We buy for regional rescue and patrol services that must put two people where no road leads. We need the flying half of a two-part system: a two-seat battery-electric multirotor aircraft that folds up and rides on our off-road ground carrier.

1. Volume is 5,000 aircraft a year under one framework tender. Bids rank on price first; the aim is 250,000 euros each, ex works.
2. It carries two seated people of 90 kg each, with a door on either side.
3. It hovers for 15 minutes with both aboard. Our energy plan assumes about 175 kW from an 800 V battery.
4. Empty mass, batteries included, is at most 710 kg.
5. If any one lift motor stops in a hover with both aboard, the crew must still land under control. No single battery fault may end the flight.
6. With rotors turning it stays inside a pad 8 m square.
7. Folded, everything fits a berth 3.3 m long, 3.0 m wide and 1.9 m high. Folding is powered, needs no tools and takes at most 2 minutes. The folded state holds without power.
8. The carrier has four latches on a rectangle 904 mm across by 1,078 mm fore and aft. Each grips a headed stud from below: neck 28 mm, head 36 mm. The carrier holds the aircraft while its landing gear stows.
9. The carrier's charging plug (800 V, 200 A) rises on the centreline, 12 mm aft of the rear latches.
10. It lives outdoors in rain and dust, and lands on firm, unprepared ground.
11. Depot staff change a failed lift motor with hand tools.

---

**What a stopped rotor asks for**

I expect about 781 kg empty, so 961 kg with two aboard, or 9,430 N. Shared by six rotors, that is 1,570 N each. With one stopped, the other five must also balance roll and pitch; I estimate 2,520 N on the hardest-worked. I size each rotor for 2,900 N, a thrust-to-weight ratio of 6 × 2,900 / 9,430 = 1.85.

Four rotors would be cheaper, but stopping one also takes away the use of its opposite. Eight would make the failure easier, but each extra arm with motor and rotor costs over 40 kg, and mass is already the hardest target. Six it is.

**Six discs on one pad**

Hover power falls with disc area, so the rotors are 2.4 m across. Ideal power at 1,570 N is 18.7 kW each; with a figure of merit of 0.69 and 92% electrical efficiency, six take about 177 kW. Fifteen minutes then use 44 of the 50 kWh carried.

The discs span 6.48 m by 6.94 m. Front and side rotor centres are only 2,356 mm apart, so their discs overlap by 44 mm in plan. The side rotors therefore run 190 mm lower, which also lets the front arms fold over the side arms.

**Folding into the berth**

With straight blades, the folded arms would need about 4 m of length. So the two blades of each rotor swing 88° to lie side by side, and every arm has one folding joint. Side and rear arms fold first, then the front arms, then the right legs under the left ones. At 5°/s for arms and 10°/s for legs, the moves add up to about 82 s.

Arms could drop about level hinges instead. An arm of about 50 kg, centred 1.1 m out, would then load its drive with 540 N m. On upright pins the front and rear arms load it with little but friction. The side pins lean 8.5°, which asks for 50 × 9.81 × sin 8.5° × 1.1 = 80 N m, plus about 10 of friction, from a 120 N m actuator. That is on level ground: 3° more lean uses up the rest, so the slope allowed for folding must be settled.

**Keeping lift out of the gears**

Each joint is two A356 investment castings, face to face: a 25 mm hinge pin on one flank and two 16 mm lock pins on the other. Lift bends the front joint with 2,900 N × 1.477 m = 4.3 kN m. Over lugs 112 mm apart, shared by hinge and lock, each lock pin takes 19 kN in double shear, or 58 MPa. The cast eyes round them see 19,000 / (22 × 14) = 62 MPa before any notch effect; their fatigue life is still to be calculated. Tapered noses draw the joint home. A 1,500 N self-locking screw drives the lock, so a dead supply leaves it shut.

Blades turn on 20 mm pins in lined bushes. A 12 N m self-locking drive folds each one at rest, against friction and wind only, and a 10 mm pin locks it spread.

**Direct drive, and yaw by fans**

Hover needs about 185 N m at 1,400 rpm. A geared motor would be smaller, but adds a gearbox whose failure stops a rotor. I buy a direct-drive outer-rotor motor of 200 N m rated and 340 N m peak. Two opposed 30210 taper roller bearings carry thrust and rotor moment, preloaded through a ground spacer.

A stopped rotor leaves up to 185 N m of yaw unbalanced. A reversible ducted fan hangs under each side motor, square to the arm, so its thrust passes 1.96 m from the centre of gravity. At half efficiency its 6.3 kW gives about 115 N, so the pair makes some 450 N m.

**Price against carbon**

Carbon laminate would be lightest. At 5,000 aircraft a year, laying up and curing frame, arms and roof does not suit the price aim, so I accept weight for quick processes:

- The frame is sawn and welded 6061 section. The front spar's flanges are 12 mm on 5 mm webs; where its cap plates begin, 2,900 N × 1.877 m gives 88 MPa, before the arm's own weight is taken off, against 110 MPa beside a weld. That is static; the welds' fatigue must be worked out before release.
- Arm shells are pressed from 2.5 mm 5052 sheet in halves with 1° of draft, seam welded, then bonded and riveted to the fittings.
- Roof shells and tail cover are pressed from sheet moulding compound 2.3 mm thick. The frame takes the flight loads.
- Doors and flanks are injected in glass-filled polyamide, 4 mm thick with drafted rims.
- Pods, stator carriers and bells are investment cast for their 3 to 6 mm walls, then machined on their seats. Straight 18 mm bosses for the carrier's sensor cup would be poorly fed through such walls, so the three widen from 16 mm to 20 mm at their milled ends, where each is gated. A plain core could not be drawn out of the wax past these wider ends, so a soluble one shapes the room round them, at some extra cost.
- Blades are two moulded PPS skins bonded over a forged 7075 spar and foam.

**Legs that are their own springs**

Each leg is a loop or frame of 42CrMo4 tube, 40 × 3 mm at the top, welded and then tempered. Dampers would soften the landing, but add mass and need room in the fold. At 1 m/s the tubes give 21 mm, so the peak is 961 × 1² / 0.021 = 46 kN. I allow 9 kN on each front leg and 14 kN on each rear one, midway between an even split and the shares that they bear at rest.

On ice a rear tube sees 14 × 0.43 / 2 = 3.0 kN m, about 990 MPa, which is past yield. Friction of 0.3 under the soles brings it to about 550 MPa. Stops in the forged brackets take this load, not the gears. Stowing a leg of about 9 kg needs some 50 N m of the 150 available.

**Two supplies, and cables that fold**

Two 25 kWh packs stand behind the seats. Each feeds the three rotors that turn one way; a fused cross-tie lets either pack feed all six. A hover then draws 177 kW / 800 V = 221 A through boxes rated for 300 A.

Cables pass the arm hinge at most 38 mm from its axis, so 152° of folding asks for 101 mm of slack. The power cables and flight loom have two helical turns in the arm, which hold about 167 mm. Oil hoses stay on each arm.

Each plug on a motor board is keyed to its own socket. With plain plugs, the encoder's could be swapped with its 24 V neighbours, and the yaw fan's command plug with the brake's.

**Building and changing a motor**

The frame is welded first; then come legs, cabin, packs, lower roof shells, panels, root fittings, upper shells, doors and glass. Arms arrive complete but for their lock pins, hubs and blades, which follow once the arms hang on their hinge pins. Each arm's cables plug in at a junction under its spar.

Eight M8 screws hold a lift motor to its pod. They are driven from below, beside the arm, so the motor comes off whole. Its leads and hoses must be undone from under it as it rises.

**Against the brief**

1. Price: still to be costed against 250,000 euros. Welded section, pressed arms and pressed or moulded panels serve it.
2. Two people and two doors: met. Headroom is about 930 mm from the cushion's rear, tight for tall crews; a mock-up must show whether the seats have to be lower.
3. Fifteen minutes at about 175 kW: to be tested. I calculate 177 kW and 44 of 50 kWh, which leaves little reserve; no rotor has been on a thrust stand. The air conditioner's 1.5 kW, the pumps and the downwash on the arms must be added.
4. 710 kg: missed, at about 781 kg. This is the price of aluminium in frame and arms. A question to the buyer: can you accept 71 kg more, and the few that stronger legs, door seals and a barrier between the packs will add, or would you pay for carbon there? How much of it carbon would save is still to be worked out.
5. One motor stopped: to be tested. The worst rotor gives 87% of its thrust, but needs more than rated torque, so the crew must land within a minute or two; the motor's heating in that time needs a calculation. Control near full thrust is unproven. Loss of a pack is not yet shown to be covered: the cross-tie asks 221 A of 31 Ah modules, about 7C, and a fire could reach the pack beside it. Cell heating and a barrier between the packs must be worked out, then tested.
6. Pad: met, at 6.48 by 6.94 m on 8 m square.
7. Berth: met, at about 2.9 by 2.6 by 1.7 m in 3.3 by 3.0 by 1.9 m. The width is set by the side blades' tips and is too much for an ordinary road vehicle. Folding time: met on paper on level ground, about 82 of 120 s plus indexing the rotors. Brakes or self-locking gears hold arms, blades, rotors and legs at rest; whether they also do so under the carrier's off-road jolts is to be worked out.
8. Latches: met; the studs bolt through the rear rails at 904 by 1,078 mm.
9. Charging plug: met; it is screwed to a frame plate on the centreline, 12 mm aft of the rear studs.
10. Weather: missed for now, as the doors have no seal. Each needs a rubber one all round and a ledge for it to press on, as only the latch's striker lies behind the door's rim. Landing needs drop tests; on ice, 1 m/s is already enough to bend the rear legs for good. Their tubes need a thicker wall, and perhaps a larger diameter; stiffer legs land harder, so tube and load must be worked out together, for the full share that these legs bear at rest.
11. Motor change: missed for now. Hand tools reach the screws, but the leads have little slack for undoing them under the lifted motor. Leads and hoses must be long enough for it to stand meanwhile on props screwed to its flange; whether the pod has room for their slack is still to be tried.

The arm seams lie along top and bottom, where bending is greatest, so every arm design gets a proof load and a fatigue test before flight. Every arm built gets the same proof load, with a twist added to find a poor weld, as bending puts almost no shear across these seams.

I have not yet drawn the door seals, the barrier between the packs, the stronger rear legs and the longer motor leads and hoses into the model that follows. All of them hold up its release, as do the open calculations, the tests and the buyer's answer on mass.

design.py (build123d, millimetres) builds the pieces and their assembly, and ends with product, the parts list, where each made piece names the folder of its shop programs. Its other words: bodies: what moves as one, the first standing still; joins: how the copies of a body hold; joints: a tree, each at 0 in the pose drawn; stops: copies that meet at the end of a range; cables: drawn only; order: each copy with the way it comes from, and how far; show: about six seconds of the product at work; carries: the load of its use; yearly: how many are made in a year; spec: the ratings, loads, sizes and flows of such a product; drives: what moves each axis; tools: tool points with their payload; balances: it walks, flies, swims or balances; tolerances: datums, sizes and fits that matter, by piece. Part 1 of 6:

FILE: design.py
"""Two-seat folding hexacopter: the air module of a modular flying car. x is its left, y aft, z up."""
import math
from collections import defaultdict, namedtuple
from functools import cache

from build123d import *


# ---- Skeleton, left side: middle of each arm's joint face, middle of its motor band, the joint's dihedral, the fold
Arm = namedtuple("Arm", "joint motor dihedral fold hinge_side")
ARMS = {"front": Arm((565, 230, 1915), (1375, -1005, 1960), 0, 145, 1),
        "side": Arm((700, 1565, 1563), (2040, 1255, 1770), 8.5, 75, -1),
        "rear": Arm((590, 2680, 1915), (1335, 3530, 1960), 0, 152, -1)}
ROTORS = {"front left": (99, -1), "front right": (82, 1), "side left": (45, 1), "side right": (103, -1), "rear left": (98, -1), "rear right": (85, 1)}  # blades' heading; 1 turns anticlockwise
PARKING = {"front": 180, "side": 157, "rear": 184}  # folded blades, from the arm's direction
FOLDING = {**PARKING, "side": 0}  # the side blades point ahead until the front arms have passed over them

# ---- General
BOND = 0.1  # adhesive line
LEAD_IN = 0.5  # chamfer of bores, pins and spigots
PITCH = {3: 0.5, 4: 0.7, 5: 0.8, 6: 1, 8: 1.25, 10: 1.5, 12: 1.75, 16: 2}  # ISO 261 coarse
CLEAR = {3: 3.4, 4: 4.5, 5: 5.5, 6: 6.6, 8: 9, 10: 11, 12: 13.5}  # ISO 273 medium
CAP_HEAD = {3: (5.5, 2.5), 4: (7, 3), 5: (8.5, 4), 6: (10, 5), 8: (13, 6), 10: (16, 8), 12: (18, 10)}  # ISO 4762: head, key
BUTTON_HEAD = {4: (7.6, 2.2, 2.5), 5: (9.5, 2.75, 3), 6: (10.5, 3.3, 4), 8: (14, 4.4, 5)}  # ISO 7380: head, height, key
LOCK_NUT = {5: (8, 4.7, 6.2), 6: (10, 5.2, 7), 8: (13, 6.8, 9.2), 12: (18, 10.8, 14.4)}  # ISO 7040: flats, hexagon, overall
X, Y, Z = Vector(1, 0, 0), Vector(0, 1, 0), Vector(0, 0, 1)
ON_BASE = (Align.CENTER, Align.CENTER, Align.MIN)
Drilled = namedtuple("Drilled", "kind d depth at along")  # kind: plain, blind, sunk, reamed, tapped or tapped through
Shell = namedtuple("Shell", "outer room back openings")  # a moulding is its outer body less the other three

# ---- Arm joint, the same on all six arms: x along the arm from the joint face, y toward the hinge, z along the hinge pin
ARM_SKIN, ARM_BOND, ARM_SEAM, ARM_DRAFT, HORN_STEP = 2.5, 0.3, 0.18, 1, 2  # pressed shell, its adhesive line and its weld's gap; the step that the roof's horns lie in
RIVET, RIVET_HOLE, ARM_RIVETS = (6.4, 13.4, 2.4, 9.3), 6.5, [(x, z) for x in (80, 108) for z in (-40, 40)]  # blind rivet: body, head, its height, set tail
HORN_SCREW_X, TIE_DOWN_X, EYE_BOLT = -100, -30, (6, 13, 20, 36, 20)  # DIN 580: thread, its length, collar, ring, its bore
JOINT_W, JOINT_H, JOINT_R, JOINT_GAP = 140, 180, 30, 1
COLLAR_L, COLLAR_WALL = 60, 8.5
ARM_SPIGOT_END, ROOT_SPIGOT_END, ROOT_TAPER_END, ROOT_END = 125, 115, 195, 295
BEAM_W, BEAM_H, BEAM_WALL, BEAM_R, SOCKET_WALL = 70, 90, 5, 6, 4.5
SOCKET_PLAY, SOCKET_LEAD_IN, SOCKET_STOP, SPAR_SCREW_X = 0.5, 1.5, 2, -235  # epoxy is injected round the spar once its screw is in
ROOT_WINDOW = (22, 53, 78)  # cable way in the taper: half width, from, to
HINGE_Y, HINGE_PIN_D, HINGE_LUG_R, LUG_ROOT_Y = 78, 25, 26, 30
ROOT_LUG, ARM_LUG = (47, 66), (67.7, 88)  # heights of the lugs' faces
HINGE_BUSH = (25, 28, 16.5, 35)  # ISO 3547 flanged bush: bore, seat, length, flange
BUSH_FLANGE, RUNNING_PLAY = 1.5, 0.04
LOCK_X, LOCK_Z, LOCK_EYE_R, TONGUE_TIP = 19, 56, 20, 36
LOCK_PIN_D, LOCK_PIN_L, LOCK_NOSE, LOCK_SOCKET, LOCK_BUSH = 16, 48, (13.5, 3), (10.5, 7), (18, 12)  # nose, screw's counterbore and ISO 3547 bush: diameter, length
TONGUE_Y, OUTER_CHEEK_Y, INNER_CHEEK_Y, CHEEK_L = (-46, -32), -52, (-31, -17), 50
YOKE_T, YOKE_W, YOKE_L, LOCK_TRAVEL = 12, 25, 134, 34
FOLD_HEAD_D, FOLD_HEAD_Z, FOLD_BOX, FOLD_MOTOR = 66, (-44, 20), (-58, 15), (42, 52)  # fold actuator: gear head, worm box (x, y), motor
FOLD_HUB_D, FOLD_HUB_TOP, FOLD_PIN_Z, FOLD_SCREWS, FOLD_SEAT_Z = 46, 44, 33, [(-47, -30), (-47, 6)], (-37, 13)
LOCK_BOX, LOCK_MOTOR, LOCK_ROD_D, LOCK_SCREWS = ((4, 58), -19, 17), (30, 55), 14, [(46, -9), (46, 9)]  # lock actuator: x, inner face, half height
CROSS_PIN_D, CROSS_PIN_L = 6, 40  # ISO 8740
CAST_STOCK = 1  # on machined faces of castings and forgings
INNER_FLANK = JOINT_W / 2 - COLLAR_WALL
FOLD_SEAT_Y, LUG_FACED = INNER_FLANK - 1, (19, 10)  # the arm's lugs are milled so far round the pin, and the cut runs out in this radius
ARM_PIN_Z = sum(ARM_LUG) / 2

# ---- Rotor bearings: ISO 355, 30210
TAPER_ROLLER_BEARING_BORE = 50  # bore
TAPER_ROLLER_BEARING_OD = 90  # outside diameter
TAPER_ROLLER_BEARING_T = 21.75  # width in all, back to back
TAPER_ROLLER_BEARING_B = 20  # width of the inner ring
TAPER_ROLLER_BEARING_CW = 17  # width of the outer ring
TAPER_ROLLER_BEARING_RI = 1.5  # inner ring: corner radius at the back, smallest
TAPER_ROLLER_BEARING_RO = 1.5  # outer ring: corner radius at the back, smallest
TAPER_ROLLER_BEARING_ROLLER = 9.4  # roller diameter, middle
TAPER_ROLLER_BEARING_N = 20  # rollers
TAPER_ROLLER_BEARING_ANGLE = 15.996  # outer raceway from the axis
TAPER_ROLLER_BEARING_LEAN = 14.12  # roller axis from the shaft's axis
TAPER_ROLLER_BEARING_APEX = -127.99  # height where the cones meet
TAPER_ROLLER_BEARING_S = 143.474  # from there to the roller's middle

# ---- Lift unit: z from the middle of the motor's band, x outward along the arm
CAST_WALL = 3
POD_TOP, POD_BOTTOM, POD_D, POD_FOOT_D, POD_ROUND = -68, -220, 252, 236, 45
FLANGE_D, POD_FLANGE_T, POD_REGISTER, MOTOR_PCD = 294, 15, (258, 5), 276
STUB_W, STUB_R, STUB_TOP, STUB_L, STUB_SPIGOT, STUB_WALL, STUB_RIVET_Z = 170, 45, -70, 235, 60, 5.8, 58
PODS, STUB_BOTTOM = {"front": "pod", "side": "fan pod", "rear": "pod"}, {"pod": -214, "fan pod": -315}
POD_GUSSETS, PUMP_PAD, PUMP_SCREWS = (-45, -15, 15, 45), (-232, 30, 14), [(-220, -20), (-165, 20)]
INVERTER, INVERTER_SEAT, INVERTER_SCREWS = (130, 104, 42), -200, [(x, y) for x in (-48, 48) for y in (-60, 60)]
PUMP_HOLE, HOSE_HOLE, LIGHT_HOLE, PUMP_LEAD, LIGHT_LEAD_Z, FAN_LEAD_Z = 8, 12, 6, (-160, -18), (-110, -172), 74  # cable holes
STOW_EYE = (-205, 40, 19, 9)  # place, length, drop, hole
DUCT_AT, DUCT_D, DUCT_PAD = (-10, -341), 232, (44, 121)  # the duct's axis under the fan pod; its pad's width and height over that axis
DUCT_SCREWS = [(x, y) for x in (-12, 12) for y in (-35, 35)]
DRUM_D, DRUM_TOP, CARRIER_FLANGE_T, CARRIER_TOP, CARRIER_WALL = 260, -35, 10, 26, 3
DRUM_BORE, DRUM_TOP_T = 252, 6
STATOR, MAGNET_RING = (272, 220), (287, 274)  # outside, bore
STATOR_Z, MAGNET_Z = (-33, 30), (-32, 29)  # the motor fills its band
BEARING_BORE, BEARING_D, BEARING_T = TAPER_ROLLER_BEARING_BORE, TAPER_ROLLER_BEARING_OD, TAPER_ROLLER_BEARING_T
BEARING_SEATS, NECK_D, NECK_BORE, NECK_Z = (-32, 2), 106, 82, (-64, 36)
LEAD_PCD, LEAD_ANGLES, OIL_ANGLES, OIL_Z, PORT_D, PHASE_PCD = 150, (60, 300), (130, 180), -48, 20, 8.6  # ways for phase leads and oil
SEAL, SLEEVE_L, SPACER_D = (90, 62, 10), 11, 58  # DIN 3760; a seal above and one below keep the bearings' grease in
BRAKE_BOX, BRAKE_PAD, BRAKE_STEM, BRAKE_Z, BRAKE_TRAVEL = ((66, 104), 40, 20), (28, 12), (84, 16, 6), 37, 2  # box: x, width, height; pad: width, height; stem: end, width, height
BRAKE_SCREWS, BRAKE_LEAD_X = [(93, -12), (93, 12)], 76
SHAFT_FLANGE_D, SHAFT_FLANGE_Z, SHAFT_PILOT, SHAFT_BORE, SHAFT_END = 120, (39, 52), (40, 62), 25, -92
SHAFT_HOLLOW = (34, -72)  # bore and floor, above the slip ring's seat
SHAFT_NUT, ENCODER_SEAT, ENCODER_RING = (70, 14, 1.5), (40, -80), (81, 10)  # KMK 10: outside, height, pitch
CUP_D, CUP_BOTTOM, CUP_WALL, CUP_FLANGE_D, CUP_PCD = 100, -104, 2.5, 130, 116  # sensor cup
SLIP_RING, SLIP_RING_SCREWS = (30, 24, 56, 5), [(0, -21), (0, 21)]  # body, length, flange, its thickness
BAND_D, BAND_H, BELL_CROWN, BELL_TOP = 296, 64, (246, 50), 58
BAND_RIB = (299, -12, 10, 38)  # balancing ribs: circle, height of their middle, width, angle; low enough for the lathe's swing
BELL_LUG = (272, 11, 52)  # balancing lugs: circle, size, top
HUB_PCD, HUB_SCREW_ANGLES, HUB_D, HUB_BASE_TOP, HUB_SEAT = 100, (50, 90, 130, 230, 270, 310), 124, 72, 74
PIVOT_X, PIVOT_D, PIVOT_BUSH, PIVOT_TANG = 72, 20, (20, 23, 11.5, 30), (14, 10, 10)  # tang: diameter, flats, length
HUB_POST, HUB_CAP_Z, HUB_EYE_R, HUB_CAP_REACH, CAP_SCREW_Y, WIRE_SLEEVE = (52, 70), (127, 139), 32, 44, 21, (16, 12, 20)
CUFF_R, CUFF_W, CUFF_H, CUFF_BOLT_X, CUFF_SLOT, CUFF_PLAY = 27, 66, 62, 103, (68, 44.6), 0.1
CUFF_PIN = (8, 65, 123)  # ISO 8752: diameter, length, place; with the bolt it takes the blade's bending
BLADE_MOTOR, BLADE_MOTOR_SCREWS = (62, 24, 6), [(-42, -18), (-42, 18)]  # diameter, height, foot
BLADE_FOLD, BLADE_LOCK_X, BLADE_LOCK_D, BLADE_LOCK_TRAVEL, BLADE_LOCK_COLLAR = 88, 30, 10, 11, (14, 6, 9)  # a pin through the cap locks the spread blade; collar: diameter, from, to
FORGE_DRAFT, FORGE_ROUND = 4, 3
COOLER_L, COOLER_W, COOLER_TANK_D, COOLER_RISE, COOLER_FOOT = 236, 120, 38, 48, (26, 44, 3)  # foot: length, width, wall
WELD_STUD, COOLER_STUD_Y = (6, 12, 7.5), 11  # ISO 13918: thread, length, flange
PUMP = (46, 62, 6)  # diameter, height, foot
BOARD, BOARD_HOLES = (100, 70, 1.6), [(x, y) for x in (-45, 45) for y in (-30, 30)]
BOARD_POST = (7, 8)
PLUGS = {"loom": (-44, 2), "pump": (-44, -17), "encoder": (38, 20), "slip ring": (36, -11), "light": (45, 7), "sensor": (45, -5), "stage": (4, 28), "fan": (27, -30), "brake": (27, -23)}  # sockets on the boards
BLADE_Z = (HUB_SEAT + HUB_CAP_Z[0]) / 2
KNUCKLE_H = HUB_CAP_Z[0] - HUB_SEAT - 2 * (BUSH_FLANGE + CUFF_PLAY)
SHAFT_SHOULDER, NUT_SEAT = BEARING_SEATS[1] + BEARING_T, BEARING_SEATS[0] - BEARING_T - SLEEVE_L

# ---- Arm shells: (x from the joint face, bottom, top, half width, corner); the ends follow the joint and the pod
# glass-filled PPS on a forged spar in the blades, sheet moulding compound in the roof and the tail cover, and glass-filled polyamide in the other panels
ARM_ROWS = {"front": [(330, -100, 54, 63, 40), (540, -119, 20, 60, 42), (700, -134, 3, 61, 40), (850, -148, -6, 65, 40), (1120, -168, -22.2, 83, 44)],
            "side": [(330, -58, 116, 61, 42), (580, -57, 121, 61, 42), (820, -80, 137, 70, 42)],
            "rear": [(320, -106, 58, 67, 34), (450, -120, 44, 71.6, 38), (720, -160, 4, 81.2, 43)]}
COOLER_X = {"front": 985, "side": 960, "rear": 585}

# ---- Blade: (radius, chord, thickness, pitch, leading edge, rise, squareness, share of aerofoil); the pitch takes the motor's peak torque at top speed
BLADE_ROWS = [(152, 44.2, 44.2, 0, 22.1, 0, 3.4, 0), (215, 44.2, 44.2, 0, 22.1, 0, 3.4, 0), (285, 112, 36, 14, 40, 1, 2, 0.7), (370, 166, 28, 21, 51, 3, 2, 1),
              (520, 158, 21, 18.5, 53.5, 9, 2, 1), (665, 141, 17, 16, 54, 15, 2, 1), (760, 128, 15, 14.5, 53.5, 19, 2, 1), (1000, 96, 11.5, 11, 42, 31, 2, 1), (1130, 68, 9.5, 9.5, 26, 39, 2, 1), (1200, 26, 3.5, 9, -8, 44, 2, 1)]
BLADE_SKIN, BLADE_BLOCK, BLADE_ROOM_END = 3, (38, 11, 212), 1148  # the spar's root: size, corner, end
BLADE_SPAR_ROWS, BLADE_SPAR_DRAFT = [(215, 30, 1.2), (285, 26, 0.3), (370, 18, 0.15), (520, 13, 0.15), (700, 10, 0.15), (900, 9, 0.15)], 3  # radius, width, adhesive line
FOAM_SPAN, FOAM_EDGE = (290, 900), 4

# ---- Roof: spine rows (y, half width, top, shoulder) and horn rows (x from the joint face, half width, top, shoulder)
ROOF_WALL, ROOF_DRAFT, ROOF_BOTTOM, ROOF_SEAM, ROOF_SPLIT = 2.3, 1, 1822, 1857, 1525
SPINE_ROWS = {"front": [(412, 385, 1880, 150), (480, 445, 1930, 200), (560, 486, 1974, 240), (660, 502, 2008, 260), (800, 510, 2022, 270), (1000, 520, 2010, 270),
                        (1150, 526, 1994, 260), (1240, 505, 1985, 240), (1410, 305, 1977, 120), (ROOF_SPLIT - BOND / 2, 295, 1976, 110)],
              "rear": [(ROOF_SPLIT + BOND / 2, 295, 1976, 110), (1900, 295, 1982, 110), (2130, 300, 2002, 120), (2250, 322, 2012, 140), (2400, 362, 1984, 150), (2490, 375, 1900, 150)]}
HORN_ROWS = {"front": [(-620, 140, 1985, 95), (-480, 140, 2003, 90), (-350, 110, 2008, 66), (-230, 82, 2006, 40)],
             "rear": [(-620, 72, 1972, 30), (-470, 96, 1986, 56), (-330, 90, 1998, 48), (-220, 77, 2005, 35)]}
HORN_HALF, HORN_HIGH = 72.5, JOINT_H / 2 + ROOF_WALL - HORN_STEP
POST_X, POST_Y, POST_D = 170, (1275, 1730), 60  # the four posts under the roof

# ---- Cabin sides: outlines as (aft, up[, radius]) on a plane that flares toward the tail and leans in above the knee
SIDE_X, SIDE_FLARE, SIDE_KNEE, SIDE_LEAN, SIDE_BEND = 567, 3, 1481, 16, 815
PANEL_WALL, PANEL_RIM, PANEL_DRAFT, PANEL_ROUND, PANE_T, PANE_LAP = 4, 25, 1.5, 7, 4, 20
BEAD_T, BEAD_EDGES = 3, (2, 17)  # the panes' adhesive, thick enough to follow their growth with heat
FRAME_Z, FLOOR_T, DECK_Z, SHEET_T = (692, 802), 2, 1405, 1.5
DOOR = [(60, 812, 20), (534, 812, 40), (1137, 1348, 60), (1137, 1660, 80), (1022, 1818, 40), (482, 1818, 30), (60, 1479, 300)]
WINDOW = [(122, 915, 25), (535, 915, 150), (990, 1325, 120), (1032, 1640, 100), (950, 1722, 80), (485, 1722, 200), (122, 1440, 250)]
PANEL_TOP = ROOF_BOTTOM - 2 * BOND
QUARTER = [(1112, PANEL_TOP, 16), (1027, PANEL_TOP, 16), (1139, 1665, 80), (1139, 1343, 12), (1208, 1404, 10), (1492, 1404, 16), (1492, 1612, 16), (1320, 1612, 16)]
SHOULDER_FIN = [(1319, 1608.9, 16), (1505, 1608.9, 16), (1250, PANEL_TOP, 16), (1112, PANEL_TOP, 16)]
LEG_SLOT = (76, 1030)
FLANK_FRONT = [(1207, DECK_Z - BOND, 20), (540, 812, 9), (588, 812, 4), (588, 686.5, 12)]
FLANK_REAR = [(1768, 686.5, 12), (1802, 800, 60), (1802, 1090, 80), (1702, DECK_Z - BOND, 15)]
FLANK_CREASE, VENT = [(640, 851), (754, 851), (1043, 1099), (1043, 1225)], (1362, 1220, 264, 16, 28, 42)  # vent: centre, diameter, slot, pitch, slope
WAIST_SEAM, BUFFER, BUFFER_AT = (3, 0.6), (60, 26, 18), [(1640, 1340), (1265, 1765)]  # seam: width, depth; a buffer on the flank and one on the fin
TAIL_BULGE, TAIL_FLAT, TAIL_HALF = 88, 430, 629
SILL_X, SILL_Y, SILL_Z, SILL_NOTCH = (575, 667), (-30, 582), (696, 808.1), (52, 790)
COWL_END, COWL_CUP, COWL_WINDOW, COWL_DRAFT, COWL_HOLE = 614, (1470, 1764, 1412, 1698), (1510, 1670, 1456, 1646), 4, 22

# ---- Front pillars and windscreen; the pillar's section is given where it stands, as (x, y)
PILLAR_YAW, PILLAR_KNEE, PILLAR_BEND, PILLAR_R, PILLAR_WALL = 10, 1330, 52, 330, 2.5
PILLAR = [(408, -6.3), (432, -5.5), (432, -12), (490, -12), (520, -4), (558, 24), (569, 42), (570, 55), (425, 42), (408, 12)]
PILLAR_AT, GLASS_LAND, GLASS_EDGE, GLASS_Z = (490, 21), (419, -5.9), 429, (897, 1816)
SHOE_L, STAY, CHIN_WALL = 134, (18, 3), 2  # the shoe is a wedge between pillar and roof; the front spar's screw ties it to the frame through the stay, a tube
PILLAR_FOOT = [(408, -12, 3), (522, -12, 10), (572, 30, 10), (572, 58, 3), (540, 58, 5), (540, 80, 8), (464, 80, 8), (408, 44, 8)]
PILLAR_FOOT_T, PILLAR_SCREWS = 8, [(484, 62), (514, 65)]
CHIN = [(-12, 0), (28, 0), (28, 100), (4, 112), (-6.3, 112), (-6.3, 91), (-12, 91), (-17, 80), (-17, 14)]

# ---- Yaw fan: z along its axis toward the nose, y up
DUCT_BORE, DUCT_L, LIP_D, LIP_L, LIP_WALL, LIP_SEAM = 224, 232, 254, 26, 2.5, 8
DUCT_END = (228.4, 12)  # seat of each lip
NACELLE_D, NACELLE_Z, NACELLE_WEB = 90, (-25, 70), 6
VANE_ANGLES, VANE_T, VANE_Z = (20, 60, 120, 160, 240, 300), 5, (5, 55)
SPINNER_L, SPINNER_SEAT = 62, (84, 8)
FAN_MOTOR, FAN_SHAFT, FAN_PILOT_D, FAN_PCD = (76, 84), (15, 52), 36, 56
FAN_SHOULDER, FAN_KEY, FAN_WASHER = (20, -45), (5, 20, 9.8), (24, 8.4, 2)  # shoulder: diameter, place; DIN 6885 key: size, length, the keyway's floor; ISO 7093
IMPELLER_Z, IMPELLER_BLADES, IMPELLER_WEB = (-72, -33), 10, 6
IMPELLER_ROWS = [(42, 10, 13), (112, 21, 11)]  # radius, half width, half rise of a blade
IMPELLER_T, IMPELLER_D, IMPELLER_BOSS_D = 4, 220, 30

# ---- Legs: pivot's x, the tubes' offset from it, splay, y of the two tubes, where tube and rung lie along the leg, the foot's kink (length, angle), stack
Leg = namedtuple("Leg", "pivot offset splay tubes start rung kink stack")  # stack: the right leg stows under the left one, so many degrees short of level
LEGS = {"front": Leg(582, 72, 29, (42, 510), 55, 291, (210, 30), 8), "rear": Leg(536, 54, 34, (1297, 1680), 115, 246, (140, 25), 12)}
LEG_PIVOT_Z, LEG_TUBE, LEG_BEND_R, RUNG = 720, (40, 3), 90, (32, 1.5)  # the tempered tubes are the gear's springs: 21 of travel at 1 m/s
FOOT_TUBE, FOOT_START, FOOT_LAP = (46, 2.9), 630, 55
KNUCKLE_T, KNUCKLE_R, KNUCKLE_WEB, KNUCKLE_RIM, KNUCKLE_THROAT, KNUCKLE_SPIGOT, KNUCKLE_HORN = 42, 22, 6, 6, 36, 25, (102, 119)
LEG_SHAFT_D, LEG_BUSH, WELD_PLAY = 25, (25, 28, 21.5, 35), 0.2
BRACKET_T, BRACKET_REACH, BRACKET_Z, BRACKET_SCREW_Z, LEG_STOP = 28, 50, (-27, 81), (-9, 59), (34, 72, 28, 56)  # stop: from, to, overhang, height
LEG_MOTOR, LEG_MOTOR_SCREWS, LEG_HUB = (88, 170), [(y, z) for y in (-55, 55) for z in (-8, 36)], (40, 26)

# ---- Load frame, sized as welded for 2900 N from each rotor and a touch-down at 1 m/s
RAIL, NOSE_BEAM_Y, MID_BEAM_Y, RAIL_END = (60, 8), (-28, 12), (560, 610), 1798  # channel: flange, wall
NOSE_HALF, CROSS_BEAM_Y, FRAME_WALL, POST_WALL, RAIL_PLAY = 574, (957, *POST_Y), 4, 3, 1
SPAR_WEB, SPAR_FLANGE, SPAR_CHAMFER, SIDE_SPAR_BEND_R = 5, 12, 4, 450  # one spar runs through from side arm to side arm
SIDE_SPAR_W = BEAM_W + 1.4  # its middle lies a little rolled
SIDE_SPAR_Y = POST_Y[1] - (POST_D + SIDE_SPAR_W) / 2
SPAR_CAP_T, SPAR_CAP_X, SPAR_CAP_HALF, SPAR_CAP_END = 6, (120, 212), 42, (-400, 25)  # plates over and under the joints of spars, longerons and tie beams; end: place on the spar, half width
BEARER, BEARER_X, KEEPER = (40, 2), (100, 290), (32, 6, 4, 40)  # bearer: size, wall; keeper: width, web, cap, depth
BELT_STUB = (40, 3, 150)  # height, wall, length
LONGERON_Y, ROOF_TIE_Y, SHOULDER_H = (690, 2320), (780, *POST_Y, 2240), 80
BULKHEAD_Y = POST_Y[0] - POST_D / 2
CLEAT, CLEAT_L, CLEAT_HOLE = [(0, 10), (24, 10), (24, 0), (56, 0), (56, 4), (28, 4), (28, 14), (6, 14), (6, 34), (0, 34)], 36, 24  # it steps over a flank's rim
CLEAT_Y = {"floor": (700, 1180), "tray": (1590,), "deck": (1285, 1630)}
ROOF_BOSS, ROOF_SCREW_X, ROOF_SCREW_L = (13, 9.5), 80, (50, 16, 16, 50)  # boss: diameter, counterbore; a screw's length at each tie beam
LINER = (60, 76, 850, 1030)  # pocket behind each leg slot: depth, width, bottom, top

# ---- Doors
DOOR_HINGE_Z, DOOR_AXIS, DOOR_OPEN = (900, 1270), (56, 14), 70
DOOR_LEAF_SCREWS = [(86, -14), (86, 14)]
LATCH_AT, LATCH_BODY, LATCH_TONGUE = (1085, 1348), (22, 25.9), (-45, 85, -30, 5)  # tongue: from, to, depth, thickness
STRIKER, STRIKER_Z = (1120, 4.4, 50), (1290, 1370)  # front edge, thickness, foot; the door's seal is left out

# ---- Cabin, in the aircraft's coordinates
SEAT_X, SEAT_W, SEAT_Y, SEAT_TOP, SEAT_RAKE, CUSHION_T = 280, 420, (470, 950), 854, 8, 60  # top: in the middle of the pan, which falls toward the back
BACK_AT, BACK_RAKE, BACK_L, BACK_T = (985, 850), 18, 720, 85
MOUNT_Z, MOUNT_L, MOUNT_WALL, MOUNT_SCREWS = (1120, 1310), 160, 3, [(-55, 1215), (55, 1215)]  # crushable mount behind each seat
STRAP, STRAP_X, BUCKLE_UP, ANCHOR, ANCHOR_Z = (44, 2), (-55, 55), 100, (50, 30, 5), 1570  # each shoulder strap has its own plate and bolt
LAP_ANCHOR, AIR_DUCT = (180, 1020), (50, 1690, 56)  # anchor: from the seat's middle, y; duct: x, z, hole
HEADREST, HEADREST_Z = (230, 150, 110), 1670
CONSOLE, CONSOLE_TOP = (130, 420, 1000), 1040  # width, from, to
PEDESTAL, SCREEN, SCREEN_AT = (64, 44, 135, 1470), (330, 170, 22), 1290  # width, depth, y, top
PEDESTAL_FOOT, PEDESTAL_SCREW_Y = (240, 110, 8), (95, 175)
STICK_Y, STOP_Y, STOP_GUARD, STOP_HINGE = 560, 800, (60, 38), (35, 39)  # guard: diameter, height; its lid's hinge: y, z

# ---- Electrics
PACK, PACK_AT, PACK_WALL, PACK_FLANGE = (420, 366, 245), (228, 1502), 3, 12  # half a battery case
MODULE, MODULE_NOTCH, COLD_PLATE_T, POWER_BOX_Y = (384, 330, 110), 34, 8, -25
PACK_TERMINALS, PACK_PORTS = [(-25, 148), (25, 148)], [(-176, 150), (176, 150)]  # cables and hoses in the lid; the same holes are the tub's vents
DAMPING_PAD, PACK_PAD_X, LID_PAD = (40, 120, 10), (-128, 62, 135), (40, 220, 24)  # the pads leave a gas way under and over the modules
PACK_HOLE, PACK_TRAY_T, PACK_SCREW_X, PACK_SCREW_Y, EARTH_Y = 20, 3, 466, (1360, 1545), 1450
CONSOLE_HOLE_Y, RADAR_HOLE, TRUNK_Z, NOSE_LIGHT_Z = 470, (36, 1052), 860, 45  # cable ways
CONSOLE_HOLE, TRUNK_HOLE, LEAD_HOLE = 44, 60, 24
POWER_BOX, AIR_CONDITIONER, AIR_CONDITIONER_FOOT, BAY_FAN, RADIATOR = (300, 240, 90), (250, 300, 250), 8, (200, 50), (200, 40)
AVIONICS_Y, AVIONICS_TRAY, AVIONICS_PITCH = 1160, (930, 150, 6), 150
COMPUTER_COVER, SENSOR_UNIT = (116, 86, 34, 2), (100, 80, 44)
RADAR, RADAR_AT, CHARGE_PORT = (100, 90, 75), (325, 1140), (120, 80, 36)
INLET_Y, INLET_PLATE, INLET_HOLE, INLET_PIN = 1790, (85, 1824), 44, 9  # plate: half width, end
INLET_SCREWS, INLET_SEAT, BELLY_EARTH = [(x, y) for x in (-48, 48) for y in (-20, 20)], 10, (72, 0)
DOCK_X, DOCK_Y, DOCK_NUT, ANTENNA_Y = 452, (700, 1778), (30, 50, 20), (1620, 1850)

# ---- Cables and hoses
PACK_CORE, ARM_CORE, PHASE_WIRE, LOOM, LEAD, SENSOR_LEAD, OIL_HOSE, COOLANT_HOSE = 14, 9, 6, 7, 5, 3, 6, 14  # cores of 70, 16 and 10 mm2
BUSBAR = 3  # thick, 25 wide
ROOF_RUN_Z, FRONT_RISER_Y, REAR_RISER_Y, TRUNK_Y, RISER_X = 1848, 1328, 1725, 1282, 104
WINDOW_LANES, HINGE_LANES = (15, 5, -5, -14), ((50, 27), (50, 38), (40, 27), (40, 38))  # four cables side by side, and where they pass the hinge
TRUNK_LANES, AERIAL_LANE = [(7 * a, 7 * b) for b in (-1.5, -0.5, 0.5, 1.5) for a in (1.5, 0.5)], 20  # the leads to the left box, where they pass the bulkhead
JUNCTION, JUNCTION_X, SERVICE_COIL = (80, 62, 30), -345, (150, 32, 200, 2)  # coil of slack in each arm: start, radius, pitch, turns
FAN_LEADS = [(-2, 6), (3.5, 3)]  # power and command: place in the grommet, diameter


# ======== Sketching helpers


def sin(angle):
    return math.sin(math.radians(angle))


def cos(angle):
    return math.cos(math.radians(angle))


def tan(angle):
    return math.tan(math.radians(angle))


def circle_of(diameter, angles, z=0):
    return [(diameter / 2 * cos(a), diameter / 2 * sin(a), z) for a in angles]


def corners_of(points):
    """Each corner (x, y[, radius]) with the directions toward the corners before and after it."""
    spots = [Vector(p[0], p[1]) for p in points]
    for k, (p, spot) in enumerate(zip(points, spots)):
        yield spot, (spots[k - 1] - spot).normalized(), (spots[(k + 1) % len(spots)] - spot).normalized(), p[2] if len(p) > 2 else 0


def winding(points):
    return math.copysign(1, sum(a[0] * b[1] - a[1] * b[0] for a, b in zip(points, [*points[1:], points[0]])))


def profile(points, plane=Plane.XY):
    """A sketch through corners (x, y[, radius]); it faces along the plane's normal."""
    runs = []
    for spot, back, on, radius in corners_of(points[::int(winding(points))]):
        half = back.get_angle(on) / 2
        runs.append([spot + back * (radius / tan(half)), spot + (back + on).normalized() * (radius / sin(half) - radius), spot + on * (radius / tan(half))] if radius else [spot])
    edges = []
    for run, following in zip(runs, [*runs[1:], runs[0]]):
        if len(run) == 3:
            edges.append(Edge.make_three_point_arc(*map(plane.from_local_coords, run)))
        if (following[0] - run[-1]).length > 1e-6:
            edges.append(Edge.make_line(plane.from_local_coords(run[-1]), plane.from_local_coords(following[0])))
    return Face(Wire(edges))


def inset(points, by):
    """The same outline, smaller all round."""
    moved, way = [], winding(points)
    for spot, back, on, radius in corners_of(points):
        convex = math.copysign(1, on.cross(back).Z * way)
        spot += (back + on).normalized() * (convex * by / sin(back.get_angle(on) / 2))
        moved.append((spot.X, spot.Y, max(radius - convex * by, 0) if radius else 0))
    return moved


def oblong(x0, x1, y0, y1, radius=0):
    return [(x0, y0, radius), (x1, y0, radius), (x1, y1, radius), (x0, y1, radius)]


def centred(length, width, radius=0):
    return oblong(-length / 2, length / 2, -width / 2, width / 2, radius)


def both_sides(points):
    """Half an outline, mirrored about x = 0."""
    return [*points, *[(-p[0], *p[1:]) for p in points[::-1] if p[0]]]


def lathe(points):
    """Half section for a revolve about z, from corners (diameter, z[, radius])."""
    return profile([(p[0] / 2, *p[1:]) for p in points], Plane.XZ)


def eased(d, z, outward, along, stock=0):
    """A corner (diameter, z) between a face and a seat: its lead-in from the face on, or with stock the corner as cast. The face lies outward of the seat, which runs along z."""
    return [(d - 2 * outward * stock, z - along * stock)] if stock else [(d + 2 * outward * LEAD_IN, z), (d, z + along * LEAD_IN)]


def slab(x, y, z):
    return Solid.make_box(x[1] - x[0], y[1] - y[0], z[1] - z[0], Plane((x[0], y[0], z[0])))


def rod(diameter, length, at=(0, 0, 0), along=Z):
    return Solid.make_cylinder(diameter / 2, length, Plane(at, z_dir=along))


def prism(points, plane, height, draft=0):
    face = profile(points, plane)
    return Solid.extrude_taper(face, plane.z_dir * height, draft) if draft else Solid.extrude(face, plane.z_dir * height)


def holes(kind, d, depth, places, along):
    return [Drilled(kind, d, depth, Vector(at), along) for at in places]


def drilling(drilled):
    """The room of each hole; reamed ones have a lead-in, blind threads are drilled three pitches deeper and end in the drill's point."""
    rooms = []
    for hole in drilled:
        mouth = [(hole.d + 2 * LEAD_IN, 0), (hole.d, LEAD_IN)] if hole.kind == "reamed" else [(hole.d, 0)]
        steps = [(0, 0), *mouth, (hole.d, hole.depth)]
        if hole.kind == "tapped":
            core = hole.d - PITCH[hole.d]
            steps += [(core, hole.depth), (core, hole.depth + 3 * PITCH[hole.d])]
        point = 0.3 * steps[-1][0] if hole.kind in ("tapped", "blind") else 0
        rooms.append(Plane(hole.at, z_dir=hole.along) * Solid.revolve(lathe([*steps, (0, steps[-1][1] + point)]), 360, Axis.Z))
    return rooms


def row_at(rows, x):
    """A table's row at x, on curves that pass through its rows and never overshoot them."""
    rates = [[(v - u) / (b[0] - a[0]) for u, v in zip(a, b)] for a, b in zip(rows, rows[1:])]
    slopes = [rates[0], *([2 * p * q / (p + q) if p * q > 0 else 0 for p, q in zip(a, b)] for a, b in zip(rates, rates[1:])), rates[-1]]
    k = max([0, *(i for i, row in enumerate(rows[:-1]) if row[0] <= x)])
    h = rows[k + 1][0] - rows[k][0]
    t = (x - rows[k][0]) / h
    return [(1 + 2 * t) * (1 - t) ** 2 * a + t * (1 - t) ** 2 * h * p + t * t * (3 - 2 * t) * b + t * t * (t - 1) * h * q for a, b, p, q in zip(rows[k], rows[k + 1], slopes[k], slopes[k + 1])]


def arch(plane, x, y0, y1, height, round_y, round_z, skew, lean, draft):
    """Half a section across x: it stands on z = 0 between y0 and y1, with drafted sides and elliptical shoulders."""
    def spot(y, z):
        return plane.from_local_coords((x + skew * (y - (y0 + y1) / 2) + lean * z, y, z))
    right, left = ([spot(y, 0), spot(y + way * tan(draft) * (height - round_z), height - round_z), spot(y + way * tan(draft) * height, height),
                    spot(y + way * (tan(draft) * height + round_y), height)] for y, way in ((y1, -1), (y0, 1)))
    weights = [1, cos(45), 1]
    return Wire([Edge.make_line(*right[:2]), Edge.make_bezier(*right[1:], weights=weights), Edge.make_line(right[3], left[3]),
                 Edge.make_bezier(*left[:0:-1], weights=weights), Edge.make_line(left[1], left[0]), Edge.make_line(left[0], right[0])])


def half_body(rows, plane, draft, wall, ends, count):
    """A loft through rows (x, y0, y1, height, round_y, round_z, skew, lean); with a wall it is the room inside. Each end is open, shut, or a straight seat."""
    def section(x):
        row = row_at(rows, x)
        low, high, top = (wall * math.hypot(1, b - a) / (1 + skew ** 2) for a, b, skew in zip(row_at(rows, x - 0.5)[1:4], row_at(rows, x + 0.5)[1:4], (row[6], row[6], 0)))
        return arch(plane, x, row[1] + low, row[2] - high, row[3] - top, row[4] - max(low, high), min(row[5] - wall, row[3] - top - 0.5), *row[6:], draft)
    first, last = (rows[k + way][0] if end == "seat" else rows[k][0] + way * wall * (1 if end == "shut" else -0.25) for k, way, end in zip((0, -1), (1, -1), ends))
    with BuildPart() as body:
        loft([Face(section(first + (last - first) * k / (count - 1))) for k in range(count)])
        for end, inner, outer in zip(ends, (first, last), (rows[0][0] - wall / 4, rows[-1][0] + wall / 4)):
            if end == "seat":
                loft([Face(section(inner)), Face(section(outer))], ruled=True, clean=False)
    return body.part


def moulding(shell):
    with BuildPart() as piece:
        add(shell.outer)
        for tool in (shell.openings, shell.room, shell.back):
            if tool:
                add(tool, mode=Mode.SUBTRACT)
    return piece.part


def other_hand(piece, about=Plane.YZ):
    with BuildPart() as mirrored:
        add(piece)
        mirror(about=about, mode=Mode.REPLACE)
    return mirrored.part


def turned(points):
    with BuildPart() as piece:
        revolve(lathe(points), Axis.Z)
    return piece.part


def ring(outside, bore, low, high):
    return turned(oblong(bore, outside, low, high))


# ======== Standard fasteners


def make_cap_screw(d, length):
    head, key = CAP_HEAD[d]
    with BuildPart() as screw:
        revolve(lathe([(0, -length), (d, -length), (d, 0), (head, 0), (head, d), (0, d)]), Axis.Z)
        with BuildSketch(Plane.XY.offset(d)):
            RegularPolygon(key / 2, 6, major_radius=False)
        extrude(amount=-0.55 * d, mode=Mode.SUBTRACT)
    return screw.part


def make_button_screw(d, length):
    head, high, key = BUTTON_HEAD[d]
    with BuildPart() as screw:
        revolve(lathe([(0, -length), (d, -length), (d, 0), (head, 0), (head, 0.25 * high), (0.55 * head, high), (0, high)]), Axis.Z)
        with BuildSketch(Plane.XY.offset(high)):
            RegularPolygon(key / 2, 6, major_radius=False)
        extrude(amount=-0.6 * high, mode=Mode.SUBTRACT)
    return screw.part


def make_lock_nut(d):
    flats, hexagon, overall = LOCK_NUT[d]
    with BuildPart() as nut:
        with BuildSketch():
            RegularPolygon(flats / 2, 6, major_radius=False)
        extrude(amount=hexagon)
        Cylinder(0.45 * flats, overall, align=ON_BASE)
        Hole(d / 2)
    return nut.part


def blind_rivet(grip):
    """As set."""
    d, head, high, tail = RIVET
    return turned([(0, -grip - d), (d, -grip - d), (tail, -grip - 0.4 * d), (d, -grip), (d, 0), (head, 0), (head, 0.4 * high), (d, high), (0, high)])


def make_arm_rivet():
    return blind_rivet(COLLAR_WALL)


def make_pod_rivet():
    return blind_rivet(STUB_WALL)


def make_weld_stud():
    d, length, flange = WELD_STUD
    return turned([(0, 0), (flange, 0), (flange, 1), (d, 1), (d, length), (0, length)])


# ======== Arm joint


def arm_section(width, low, high, radius):
    """An arm's outline across its length; top and bottom fall away from the seam by the draft."""
    fall = tan(ARM_DRAFT) * width / 2
    return both_sides([(0, low), (width / 2, low + fall, radius), (width / 2, high - fall, radius), (0, high)])


def spigot(outline, step=ARM_SKIN + ARM_BOND):
    """What an arm's shells are bonded round; its corners stand clear."""
    return [(*p[:2], p[2] and p[2] + 1.5) for p in inset(outline, step)]


JOINT_OUTLINE = arm_section(JOINT_W, -JOINT_H / 2, JOINT_H / 2, JOINT_R)
ARM_SPIGOT, ROOT_SPIGOT = spigot(JOINT_OUTLINE), spigot(JOINT_OUTLINE, HORN_STEP + BOND)
JOINT_BORE = centred(2 * INNER_FLANK, JOINT_H - 2 * COLLAR_WALL - 2, JOINT_R - COLLAR_WALL)
BEAM_SOCKET = centred(BEAM_W + 2 * SOCKET_PLAY, BEAM_H + 2 * SOCKET_PLAY, BEAM_R)
SOCKET_TOP = BEAM_H / 2 + SOCKET_PLAY + SOCKET_WALL


def above_and_below(span):
    return [span, (-span[1], -span[0])]


def hinge_lug(way, span):
    """A lug round the hinge pin that runs out into the collar on that side of the joint face."""
    with BuildPart() as lug:
        with BuildSketch(Plane.XY.offset(span[0])):
            add(profile([(way * JOINT_GAP, LUG_ROOT_Y), (way * COLLAR_L, INNER_FLANK - 10), (way * COLLAR_L, JOINT_W / 2 - 1),
                         (way * HINGE_LUG_R * cos(55), HINGE_Y + HINGE_LUG_R * sin(55) - 0.1), (way * JOINT_GAP, HINGE_Y)]))
            with Locations((0, HINGE_Y)):
                Circle(HINGE_LUG_R)
        extrude(amount=span[1] - span[0])
    return lug.part


def hinge_room(diameter, span):
    return rod(diameter, span[1] - span[0], (0, HINGE_Y, span[0]))


def root_notches():
    """Room for the actuator's head and the arm's lugs."""
    return [hinge_room(FOLD_HEAD_D + 2, (-ROOT_LUG[0], ROOT_LUG[0])),
            *[hinge_room(2 * HINGE_LUG_R + 4, span) for span in above_and_below((ROOT_LUG[1], JOINT_H / 2 + 5))]]


def tongue_corners(wall, start):
    """Behind the lock's tongues the wall steps in, until the taper meets it."""
    return [prism(oblong(-JOINT_W, TONGUE_Y[1] - wall, *span, wall / 2), Plane.YZ.offset(-ROOT_TAPER_END), ROOT_TAPER_END + start) for span in above_and_below((LOCK_Z - LOCK_EYE_R + wall, JOINT_H))]


def root_windows(rise, start, end):
    half, low, high = ROOT_WINDOW
    return [prism(oblong(-half, half, *span, 3), Plane.YZ.offset(start), end - start) for span in above_and_below((low + min(rise, 0), high + max(rise, 0)))]


def root_room():
    with BuildPart() as room:
        extrude(profile(JOINT_BORE, Plane.YZ), -ROOT_SPIGOT_END)
        loft([profile(JOINT_BORE, Plane.YZ.offset(-ROOT_SPIGOT_END)), profile(inset(BEAM_SOCKET, SOCKET_STOP), Plane.YZ.offset(-ROOT_TAPER_END))])
        lug_ribs = [slab((-ROOT_TAPER_END, 0), (HINGE_Y - HINGE_LUG_R - 1, JOINT_W), span) for span in above_and_below((ROOT_LUG[0], JOINT_H))]
        actuator_seat = slab((-ROOT_TAPER_END, 0), (FOLD_SEAT_Y - CAST_STOCK, JOINT_W), FOLD_SEAT_Z)
        add([*tongue_corners(0, 0), *lug_ribs, actuator_seat], mode=Mode.SUBTRACT)
        add(root_windows(-3, 15 - ROOT_TAPER_END, -ROOT_SPIGOT_END))
    return room.part


def root_fitting_casting():
    socket = inset(BEAM_SOCKET, -SOCKET_WALL)
    with BuildPart() as fitting:
        extrude(profile(JOINT_OUTLINE, Plane.YZ.offset(-JOINT_GAP)), JOINT_GAP - COLLAR_L)
        extrude(profile(ROOT_SPIGOT, Plane.YZ.offset(-COLLAR_L)), COLLAR_L - ROOT_SPIGOT_END)
        loft([profile(inset(JOINT_BORE, 0.8 - SOCKET_WALL), Plane.YZ.offset(-ROOT_SPIGOT_END)), profile(socket, Plane.YZ.offset(-ROOT_TAPER_END))])
        extrude(profile(socket, Plane.YZ.offset(-ROOT_TAPER_END)), ROOT_TAPER_END - ROOT_END)
        add([hinge_lug(-1, span) for span in above_and_below(ROOT_LUG)])
        add(root_room(), mode=Mode.SUBTRACT)
        extrude(profile(BEAM_SOCKET, Plane.YZ.offset(-ROOT_TAPER_END)), ROOT_TAPER_END - ROOT_END, mode=Mode.SUBTRACT)
        loft([profile(inset(BEAM_SOCKET, -SOCKET_LEAD_IN), Plane.YZ.offset(-ROOT_END)), profile(BEAM_SOCKET, Plane.YZ.offset(2 * SOCKET_LEAD_IN - ROOT_END))], mode=Mode.SUBTRACT)
        add([*tongue_corners(8, -COLLAR_L), *root_windows(3, -ROOT_END, -ROOT_SPIGOT_END - 8)], mode=Mode.SUBTRACT)
        for low, high in above_and_below((LOCK_Z - LOCK_EYE_R, LOCK_Z + LOCK_EYE_R)):
            extrude(profile([(-JOINT_GAP, low), (TONGUE_TIP, low, LOCK_EYE_R), (TONGUE_TIP, high, LOCK_EYE_R), (-JOINT_GAP, high)], Plane.XZ.offset(-TONGUE_Y[1])), TONGUE_Y[1] - TONGUE_Y[0])
        add(root_notches(), mode=Mode.SUBTRACT)
        add([(hinge_lug(-1, span) & hinge_room(2 * HINGE_LUG_R + 4, span)) - root_room() for span in above_and_below((ROOT_LUG[1], ROOT_LUG[1] + CAST_STOCK))])
    return fitting.part


ROOT_BORES = holes("reamed", HINGE_BUSH[1], 2 * ROOT_LUG[1], [(0, HINGE_Y, ROOT_LUG[1])], -Z)
ROOT_LOCK_BORES = holes("reamed", LOCK_BUSH[0], TONGUE_Y[1] - TONGUE_Y[0], [(LOCK_X, TONGUE_Y[0], z) for z in (-LOCK_Z, LOCK_Z)], Y)
ROOT_HOLES = holes("plain", CLEAR[8], JOINT_W / 2 - FOLD_SEAT_Y, [(x, JOINT_W / 2, z) for x, z in FOLD_SCREWS], -Y) + [
    Drilled(kind, d, depth, Vector(x, 0, way * z), Z * -way) for way in (1, -1) for kind, d, depth, x, z in (
        ("plain", CLEAR[10], SOCKET_WALL, SPAR_SCREW_X, SOCKET_TOP), ("tapped through", EYE_BOLT[0], COLLAR_WALL + 1, TIE_DOWN_X, JOINT_H / 2),
        ("tapped through", 5, COLLAR_WALL + 1 - HORN_STEP, HORN_SCREW_X, JOINT_H / 2 - HORN_STEP))]


def make_root_fitting():
    with BuildPart() as fitting:
        add(root_fitting_casting())
        add([*root_notches()[1:], slab((-COLLAR_L, 0), (0, FOLD_SEAT_Y), FOLD_SEAT_Z)], mode=Mode.SUBTRACT)
        add(drilling(ROOT_BORES + ROOT_LOCK_BORES + ROOT_HOLES), mode=Mode.SUBTRACT)
    return fitting.part


def arm_notches():
    """Room for the actuator's head and the root's lugs."""
    return [hinge_room(FOLD_HEAD_D + 4, (CAST_STOCK - ARM_LUG[0], ARM_LUG[0] - CAST_STOCK))]


def arm_fitting_casting():
    with BuildPart() as fitting:
        extrude(profile(JOINT_OUTLINE, Plane.YZ.offset(JOINT_GAP)), COLLAR_L - JOINT_GAP)
        extrude(profile(ARM_SPIGOT, Plane.YZ.offset(COLLAR_L)), ARM_SPIGOT_END - COLLAR_L)
        extrude(profile(JOINT_BORE, Plane.YZ), ARM_SPIGOT_END, mode=Mode.SUBTRACT)
        add([hinge_lug(1, span) for span in above_and_below((ARM_LUG[0] - CAST_STOCK, ARM_LUG[1]))])
        for cheek, reach in (((-INNER_FLANK - 1, OUTER_CHEEK_Y), 77), (INNER_CHEEK_Y, 83)):
            add([slab((JOINT_GAP, CHEEK_L), cheek, span) for span in above_and_below((LOCK_Z - LOCK_EYE_R, reach))])
        add(arm_notches(), mode=Mode.SUBTRACT)
    return fitting.part


ARM_BORES = holes("reamed", HINGE_PIN_D, 2 * ARM_LUG[1], [(0, HINGE_Y, ARM_LUG[1])], -Z)
ARM_LOCK_BORES = holes("reamed", LOCK_BUSH[0], JOINT_W / 2 + INNER_CHEEK_Y[1], [(LOCK_X, -JOINT_W / 2, z) for z in (-LOCK_Z, LOCK_Z)], Y)

ARM_HOLES = (holes("plain", CLEAR[6], COLLAR_WALL, [(x, -JOINT_W / 2, z) for x, z in LOCK_SCREWS], Y)
             + holes("blind", CROSS_PIN_D, 2 * HINGE_LUG_R, [(0, HINGE_Y + HINGE_LUG_R, ARM_PIN_Z)], -Y)
             + [Drilled("plain", RIVET_HOLE, COLLAR_WALL, Vector(x, way * JOINT_W / 2, z), Y * -way) for way in (1, -1) for x, z in ARM_RIVETS])


def make_arm_fitting():
    reach, run_out = LUG_FACED
    with BuildPart() as fitting:
        add(arm_fitting_casting())
        extrude(profile(oblong(-COLLAR_L, reach + run_out, -ARM_LUG[0], ARM_LUG[0], run_out), Plane.XZ.offset(reach - HINGE_Y)), -2 * HINGE_LUG_R, mode=Mode.SUBTRACT)
        for drilled in (ARM_BORES + ARM_LOCK_BORES, ARM_HOLES):
            add(drilling(drilled), mode=Mode.SUBTRACT)
    return fitting.part


def pin_section(d, low, high):
    return [(0, low), (d - 4 * LEAD_IN, low), (d, low + 2 * LEAD_IN), (d, high - 2 * LEAD_IN), (d - 4 * LEAD_IN, high), (0, high)]


def cross_holes(d, heights):
    return holes("plain", CROSS_PIN_D, d, [(0, d / 2, z) for z in heights], -Y)


HINGE_PIN = pin_section(HINGE_PIN_D - RUNNING_PLAY, -JOINT_H / 2, JOINT_H / 2)
HINGE_PIN_HOLES = cross_holes(HINGE_PIN_D, (FOLD_PIN_Z, ARM_PIN_Z))


def make_hinge_pin():
    with BuildPart() as pin:
        revolve(lathe(HINGE_PIN), Axis.Z)
        add(drilling(HINGE_PIN_HOLES), mode=Mode.SUBTRACT)
    return pin.part


def flanged_bush(bore, seat, length, flange):
    return turned([(bore, BUSH_FLANGE - length), (seat, BUSH_FLANGE - length), (seat, 0), (flange, 0), (flange, BUSH_FLANGE), (bore, BUSH_FLANGE)])


def make_hinge_bush():
    return flanged_bush(*HINGE_BUSH)


def make_grooved_pin():
    return turned(pin_section(CROSS_PIN_D, -CROSS_PIN_L / 2, CROSS_PIN_L / 2))


FOLD_THREADS = holes("tapped", 8, 14, [(x, FOLD_SEAT_Y, z) for x, z in FOLD_SCREWS], -Y)


def make_fold_actuator_case():
    with BuildPart() as case:
        add(hinge_room(FOLD_HEAD_D, FOLD_HEAD_Z))
        add(slab((FOLD_BOX[0], -4), (FOLD_BOX[1], FOLD_SEAT_Y), FOLD_HEAD_Z))
        add(rod(*FOLD_MOTOR, (FOLD_BOX[0], (FOLD_BOX[1] + FOLD_SEAT_Y) / 2, sum(FOLD_HEAD_Z) / 2), -X))
        add([hinge_room(FOLD_HUB_D + 0.1, FOLD_HEAD_Z), *drilling(FOLD_THREADS)], mode=Mode.SUBTRACT)
    return case.part


def make_fold_actuator_output():
    with BuildPart() as output:
        revolve(lathe(oblong(HINGE_PIN_D, FOLD_HUB_D, FOLD_HEAD_Z[0], FOLD_HUB_TOP)), Axis.Z)
        add(drilling(cross_holes(FOLD_HUB_D, [FOLD_PIN_Z])), mode=Mode.SUBTRACT)
    return output.part


LOCK_THREADS = holes("tapped", 6, 10, [(x, -INNER_FLANK, z) for x, z in LOCK_SCREWS], Y)
LOCK_ROD_L = INNER_FLANK + INNER_CHEEK_Y[1] - 2
LOCK_ROD_THREAD = holes("tapped", 6, 12, [(0, 0, 0)], -Z)
LOCK_PLANE = Plane((LOCK_X, INNER_CHEEK_Y[1], 0), x_dir=Z, z_dir=Y)  # the yoke's seat on the inner cheeks


def make_lock_actuator_case():
    length, face, half = LOCK_BOX
    with BuildPart() as case:
        extrude(profile(oblong(-INNER_FLANK, face, -half, half, 3), Plane.YZ.offset(length[0])), length[1] - length[0])
        add(rod(*LOCK_MOTOR, (length[1], (face - INNER_FLANK) / 2, 0), X))
        for d, deep in ((LOCK_ROD_D, LOCK_ROD_L), (LOCK_ROD_D + 6, LOCK_TRAVEL + 4)):
            add(LOCK_PLANE * rod(d + 0.1, deep, (0, 0, -LOCK_ROD_L)), mode=Mode.SUBTRACT)
        add(drilling(LOCK_THREADS), mode=Mode.SUBTRACT)
    return case.part


def make_lock_actuator_rod():
    with BuildPart() as ram:
        add([rod(LOCK_ROD_D, LOCK_ROD_L, along=-Z), rod(LOCK_ROD_D + 6, 4, (0, 0, -LOCK_ROD_L))])
        add(drilling(LOCK_ROD_THREAD), mode=Mode.SUBTRACT)
    return ram.part


YOKE_HOLES = holes("tapped through", 6, YOKE_T, [(x, 0, 0) for x in (-LOCK_Z, LOCK_Z)], Z) + holes("plain", CLEAR[6], YOKE_T, [(0, 0, 0)], Z)


def make_lock_yoke():
    with BuildPart() as yoke:
        Box(YOKE_L, YOKE_W, YOKE_T, align=ON_BASE)
        add(drilling(YOKE_HOLES), mode=Mode.SUBTRACT)
    return yoke.part


def lock_pin_section():
    """Its tapered nose draws the joint home; its screw goes in from the nose."""
    d, socket = LOCK_PIN_D - RUNNING_PLAY, LOCK_SOCKET[1] - LOCK_PIN_L
    return [(LOCK_NOSE[0], -LOCK_PIN_L), (d, LOCK_NOSE[1] - LOCK_PIN_L), (d, 0), (CLEAR[6], 0), (CLEAR[6], socket), (LOCK_SOCKET[0], socket), (LOCK_SOCKET[0], -LOCK_PIN_L)]


def make_lock_pin():
    return turned(lock_pin_section())


def make_lock_bush():
    seat, length = LOCK_BUSH
    return ring(seat, LOCK_PIN_D, -length / 2, length / 2)


def make_eye_bolt():
    d, length, collar, outside, bore = EYE_BOLT
    with BuildPart() as bolt:
        revolve(lathe([(0, -length), (d, -length), (d, 0), (collar, 0), (collar, 2.7), (4, 6), (0, 6)]), Axis.Z)
        with Locations(Plane.XZ.shift_origin((0, 0, outside / 2 + LEAD_IN))):
            Torus((outside + bore) / 4, (outside - bore) / 4)
    return bolt.part


def make_arm_junction():
    return unit_box(*JUNCTION, 4)


# ======== Rotor bearings


def make_taper_roller_bearing_outer_ring():
    slope = math.tan(math.radians(TAPER_ROLLER_BEARING_ANGLE))
    with BuildPart() as ring:
        Cylinder(TAPER_ROLLER_BEARING_OD / 2, TAPER_ROLLER_BEARING_CW, align=(Align.CENTER, Align.CENTER, Align.MIN))
        fillet(ring.edges().filter_by(GeomType.CIRCLE).sort_by(Axis.Z)[0], TAPER_ROLLER_BEARING_RO)
        Cone(0.04 - TAPER_ROLLER_BEARING_APEX * slope, 0.04 + (TAPER_ROLLER_BEARING_CW - TAPER_ROLLER_BEARING_APEX) * slope, TAPER_ROLLER_BEARING_CW, align=(Align.CENTER, Align.CENTER, Align.MIN), mode=Mode.SUBTRACT)
    return ring.part


def make_taper_roller_bearing_inner_ring():
    half = math.radians(TAPER_ROLLER_BEARING_ANGLE - TAPER_ROLLER_BEARING_LEAN)  # the roller's own taper
    slope = math.tan(math.radians(TAPER_ROLLER_BEARING_LEAN) - half)
    long = 0.68 * TAPER_ROLLER_BEARING_B
    low, high = TAPER_ROLLER_BEARING_T - 0.87 * TAPER_ROLLER_BEARING_B, TAPER_ROLLER_BEARING_T - 0.19 * TAPER_ROLLER_BEARING_B  # the raceway lies between two ribs
    r_low, r_high = (low - TAPER_ROLLER_BEARING_APEX) * slope + 0.05, (high - TAPER_ROLLER_BEARING_APEX) * slope + 0.05
    cage = (TAPER_ROLLER_BEARING_BORE + TAPER_ROLLER_BEARING_OD) / 4 + 0.2 * TAPER_ROLLER_BEARING_ROLLER
    flare = 0.41 * TAPER_ROLLER_BEARING_B * math.tan(math.radians(TAPER_ROLLER_BEARING_LEAN))
    with BuildPart() as ring:
        with Locations((0, 0, (low + high) / 2)):
            Cone(cage - flare, cage + flare, 0.82 * TAPER_ROLLER_BEARING_B)
            Cone(cage - flare - 0.12 * TAPER_ROLLER_BEARING_ROLLER, cage + flare - 0.12 * TAPER_ROLLER_BEARING_ROLLER, 0.82 * TAPER_ROLLER_BEARING_B, mode=Mode.SUBTRACT)
        with Locations(*[Rot(0, 0, 360 * k / TAPER_ROLLER_BEARING_N) * Pos(0, 0, TAPER_ROLLER_BEARING_APEX) * Rot(0, TAPER_ROLLER_BEARING_LEAN, 0) * Pos(0, 0, TAPER_ROLLER_BEARING_S) for k in range(TAPER_ROLLER_BEARING_N)]):
            Cone((TAPER_ROLLER_BEARING_S - long / 2) * math.tan(half), (TAPER_ROLLER_BEARING_S + long / 2) * math.tan(half), long)
        with BuildSketch(Plane.XZ):
            Polygon((TAPER_ROLLER_BEARING_BORE / 2, TAPER_ROLLER_BEARING_T - TAPER_ROLLER_BEARING_B), (r_low + 0.12 * TAPER_ROLLER_BEARING_ROLLER, TAPER_ROLLER_BEARING_T - TAPER_ROLLER_BEARING_B), (r_low + 0.12 * TAPER_ROLLER_BEARING_ROLLER, low), (r_low, low), (r_high, high),
                    (r_high + 0.35 * TAPER_ROLLER_BEARING_ROLLER, high), (r_high + 0.35 * TAPER_ROLLER_BEARING_ROLLER, TAPER_ROLLER_BEARING_T), (TAPER_ROLLER_BEARING_BORE / 2, TAPER_ROLLER_BEARING_T), align=None)
        revolve(axis=Axis.Z)
        fillet(ring.edges().filter_by(GeomType.CIRCLE).group_by(Axis.Z)[-1].sort_by(SortBy.RADIUS)[0], TAPER_ROLLER_BEARING_RI)
    return ring.part


# ======== Pods and lift motors

MOTOR_SCREW_ANGLES = [side * angle for side in (1, -1) for angle in (18, 54, 90, 116)]  # driven from below, beside the stub, so that the motor comes off whole
CUP_SCREW_ANGLES = (30, 150, 270)


def stub_outline(kind):
    return arm_section(STUB_W, STUB_BOTTOM[kind], STUB_TOP, STUB_R)


def pod_rivets(kind, way):
    return holes("plain", RIVET_HOLE, STUB_WALL, [(-STUB_L - STUB_SPIGOT / 2, way * STUB_W / 2, z) for z in (STUB_TOP - STUB_RIVET_Z, STUB_BOTTOM[kind] + STUB_RIVET_Z)], Y * -way)


def pod_bowl(wall=0, top=POD_TOP + CAST_STOCK):
    return turned([(0, POD_BOTTOM + wall), (POD_FOOT_D - 2 * wall, POD_BOTTOM + wall, POD_ROUND - wall), (POD_D - 2 * wall, POD_TOP - POD_FLANGE_T), (POD_D - 2 * wall, top), (0, top)])


def duct_room(wall=0):
    return rod(DUCT_D + 2 + 2 * wall, 2 * POD_D, (DUCT_AT[0], -POD_D, DUCT_AT[1]), Y)
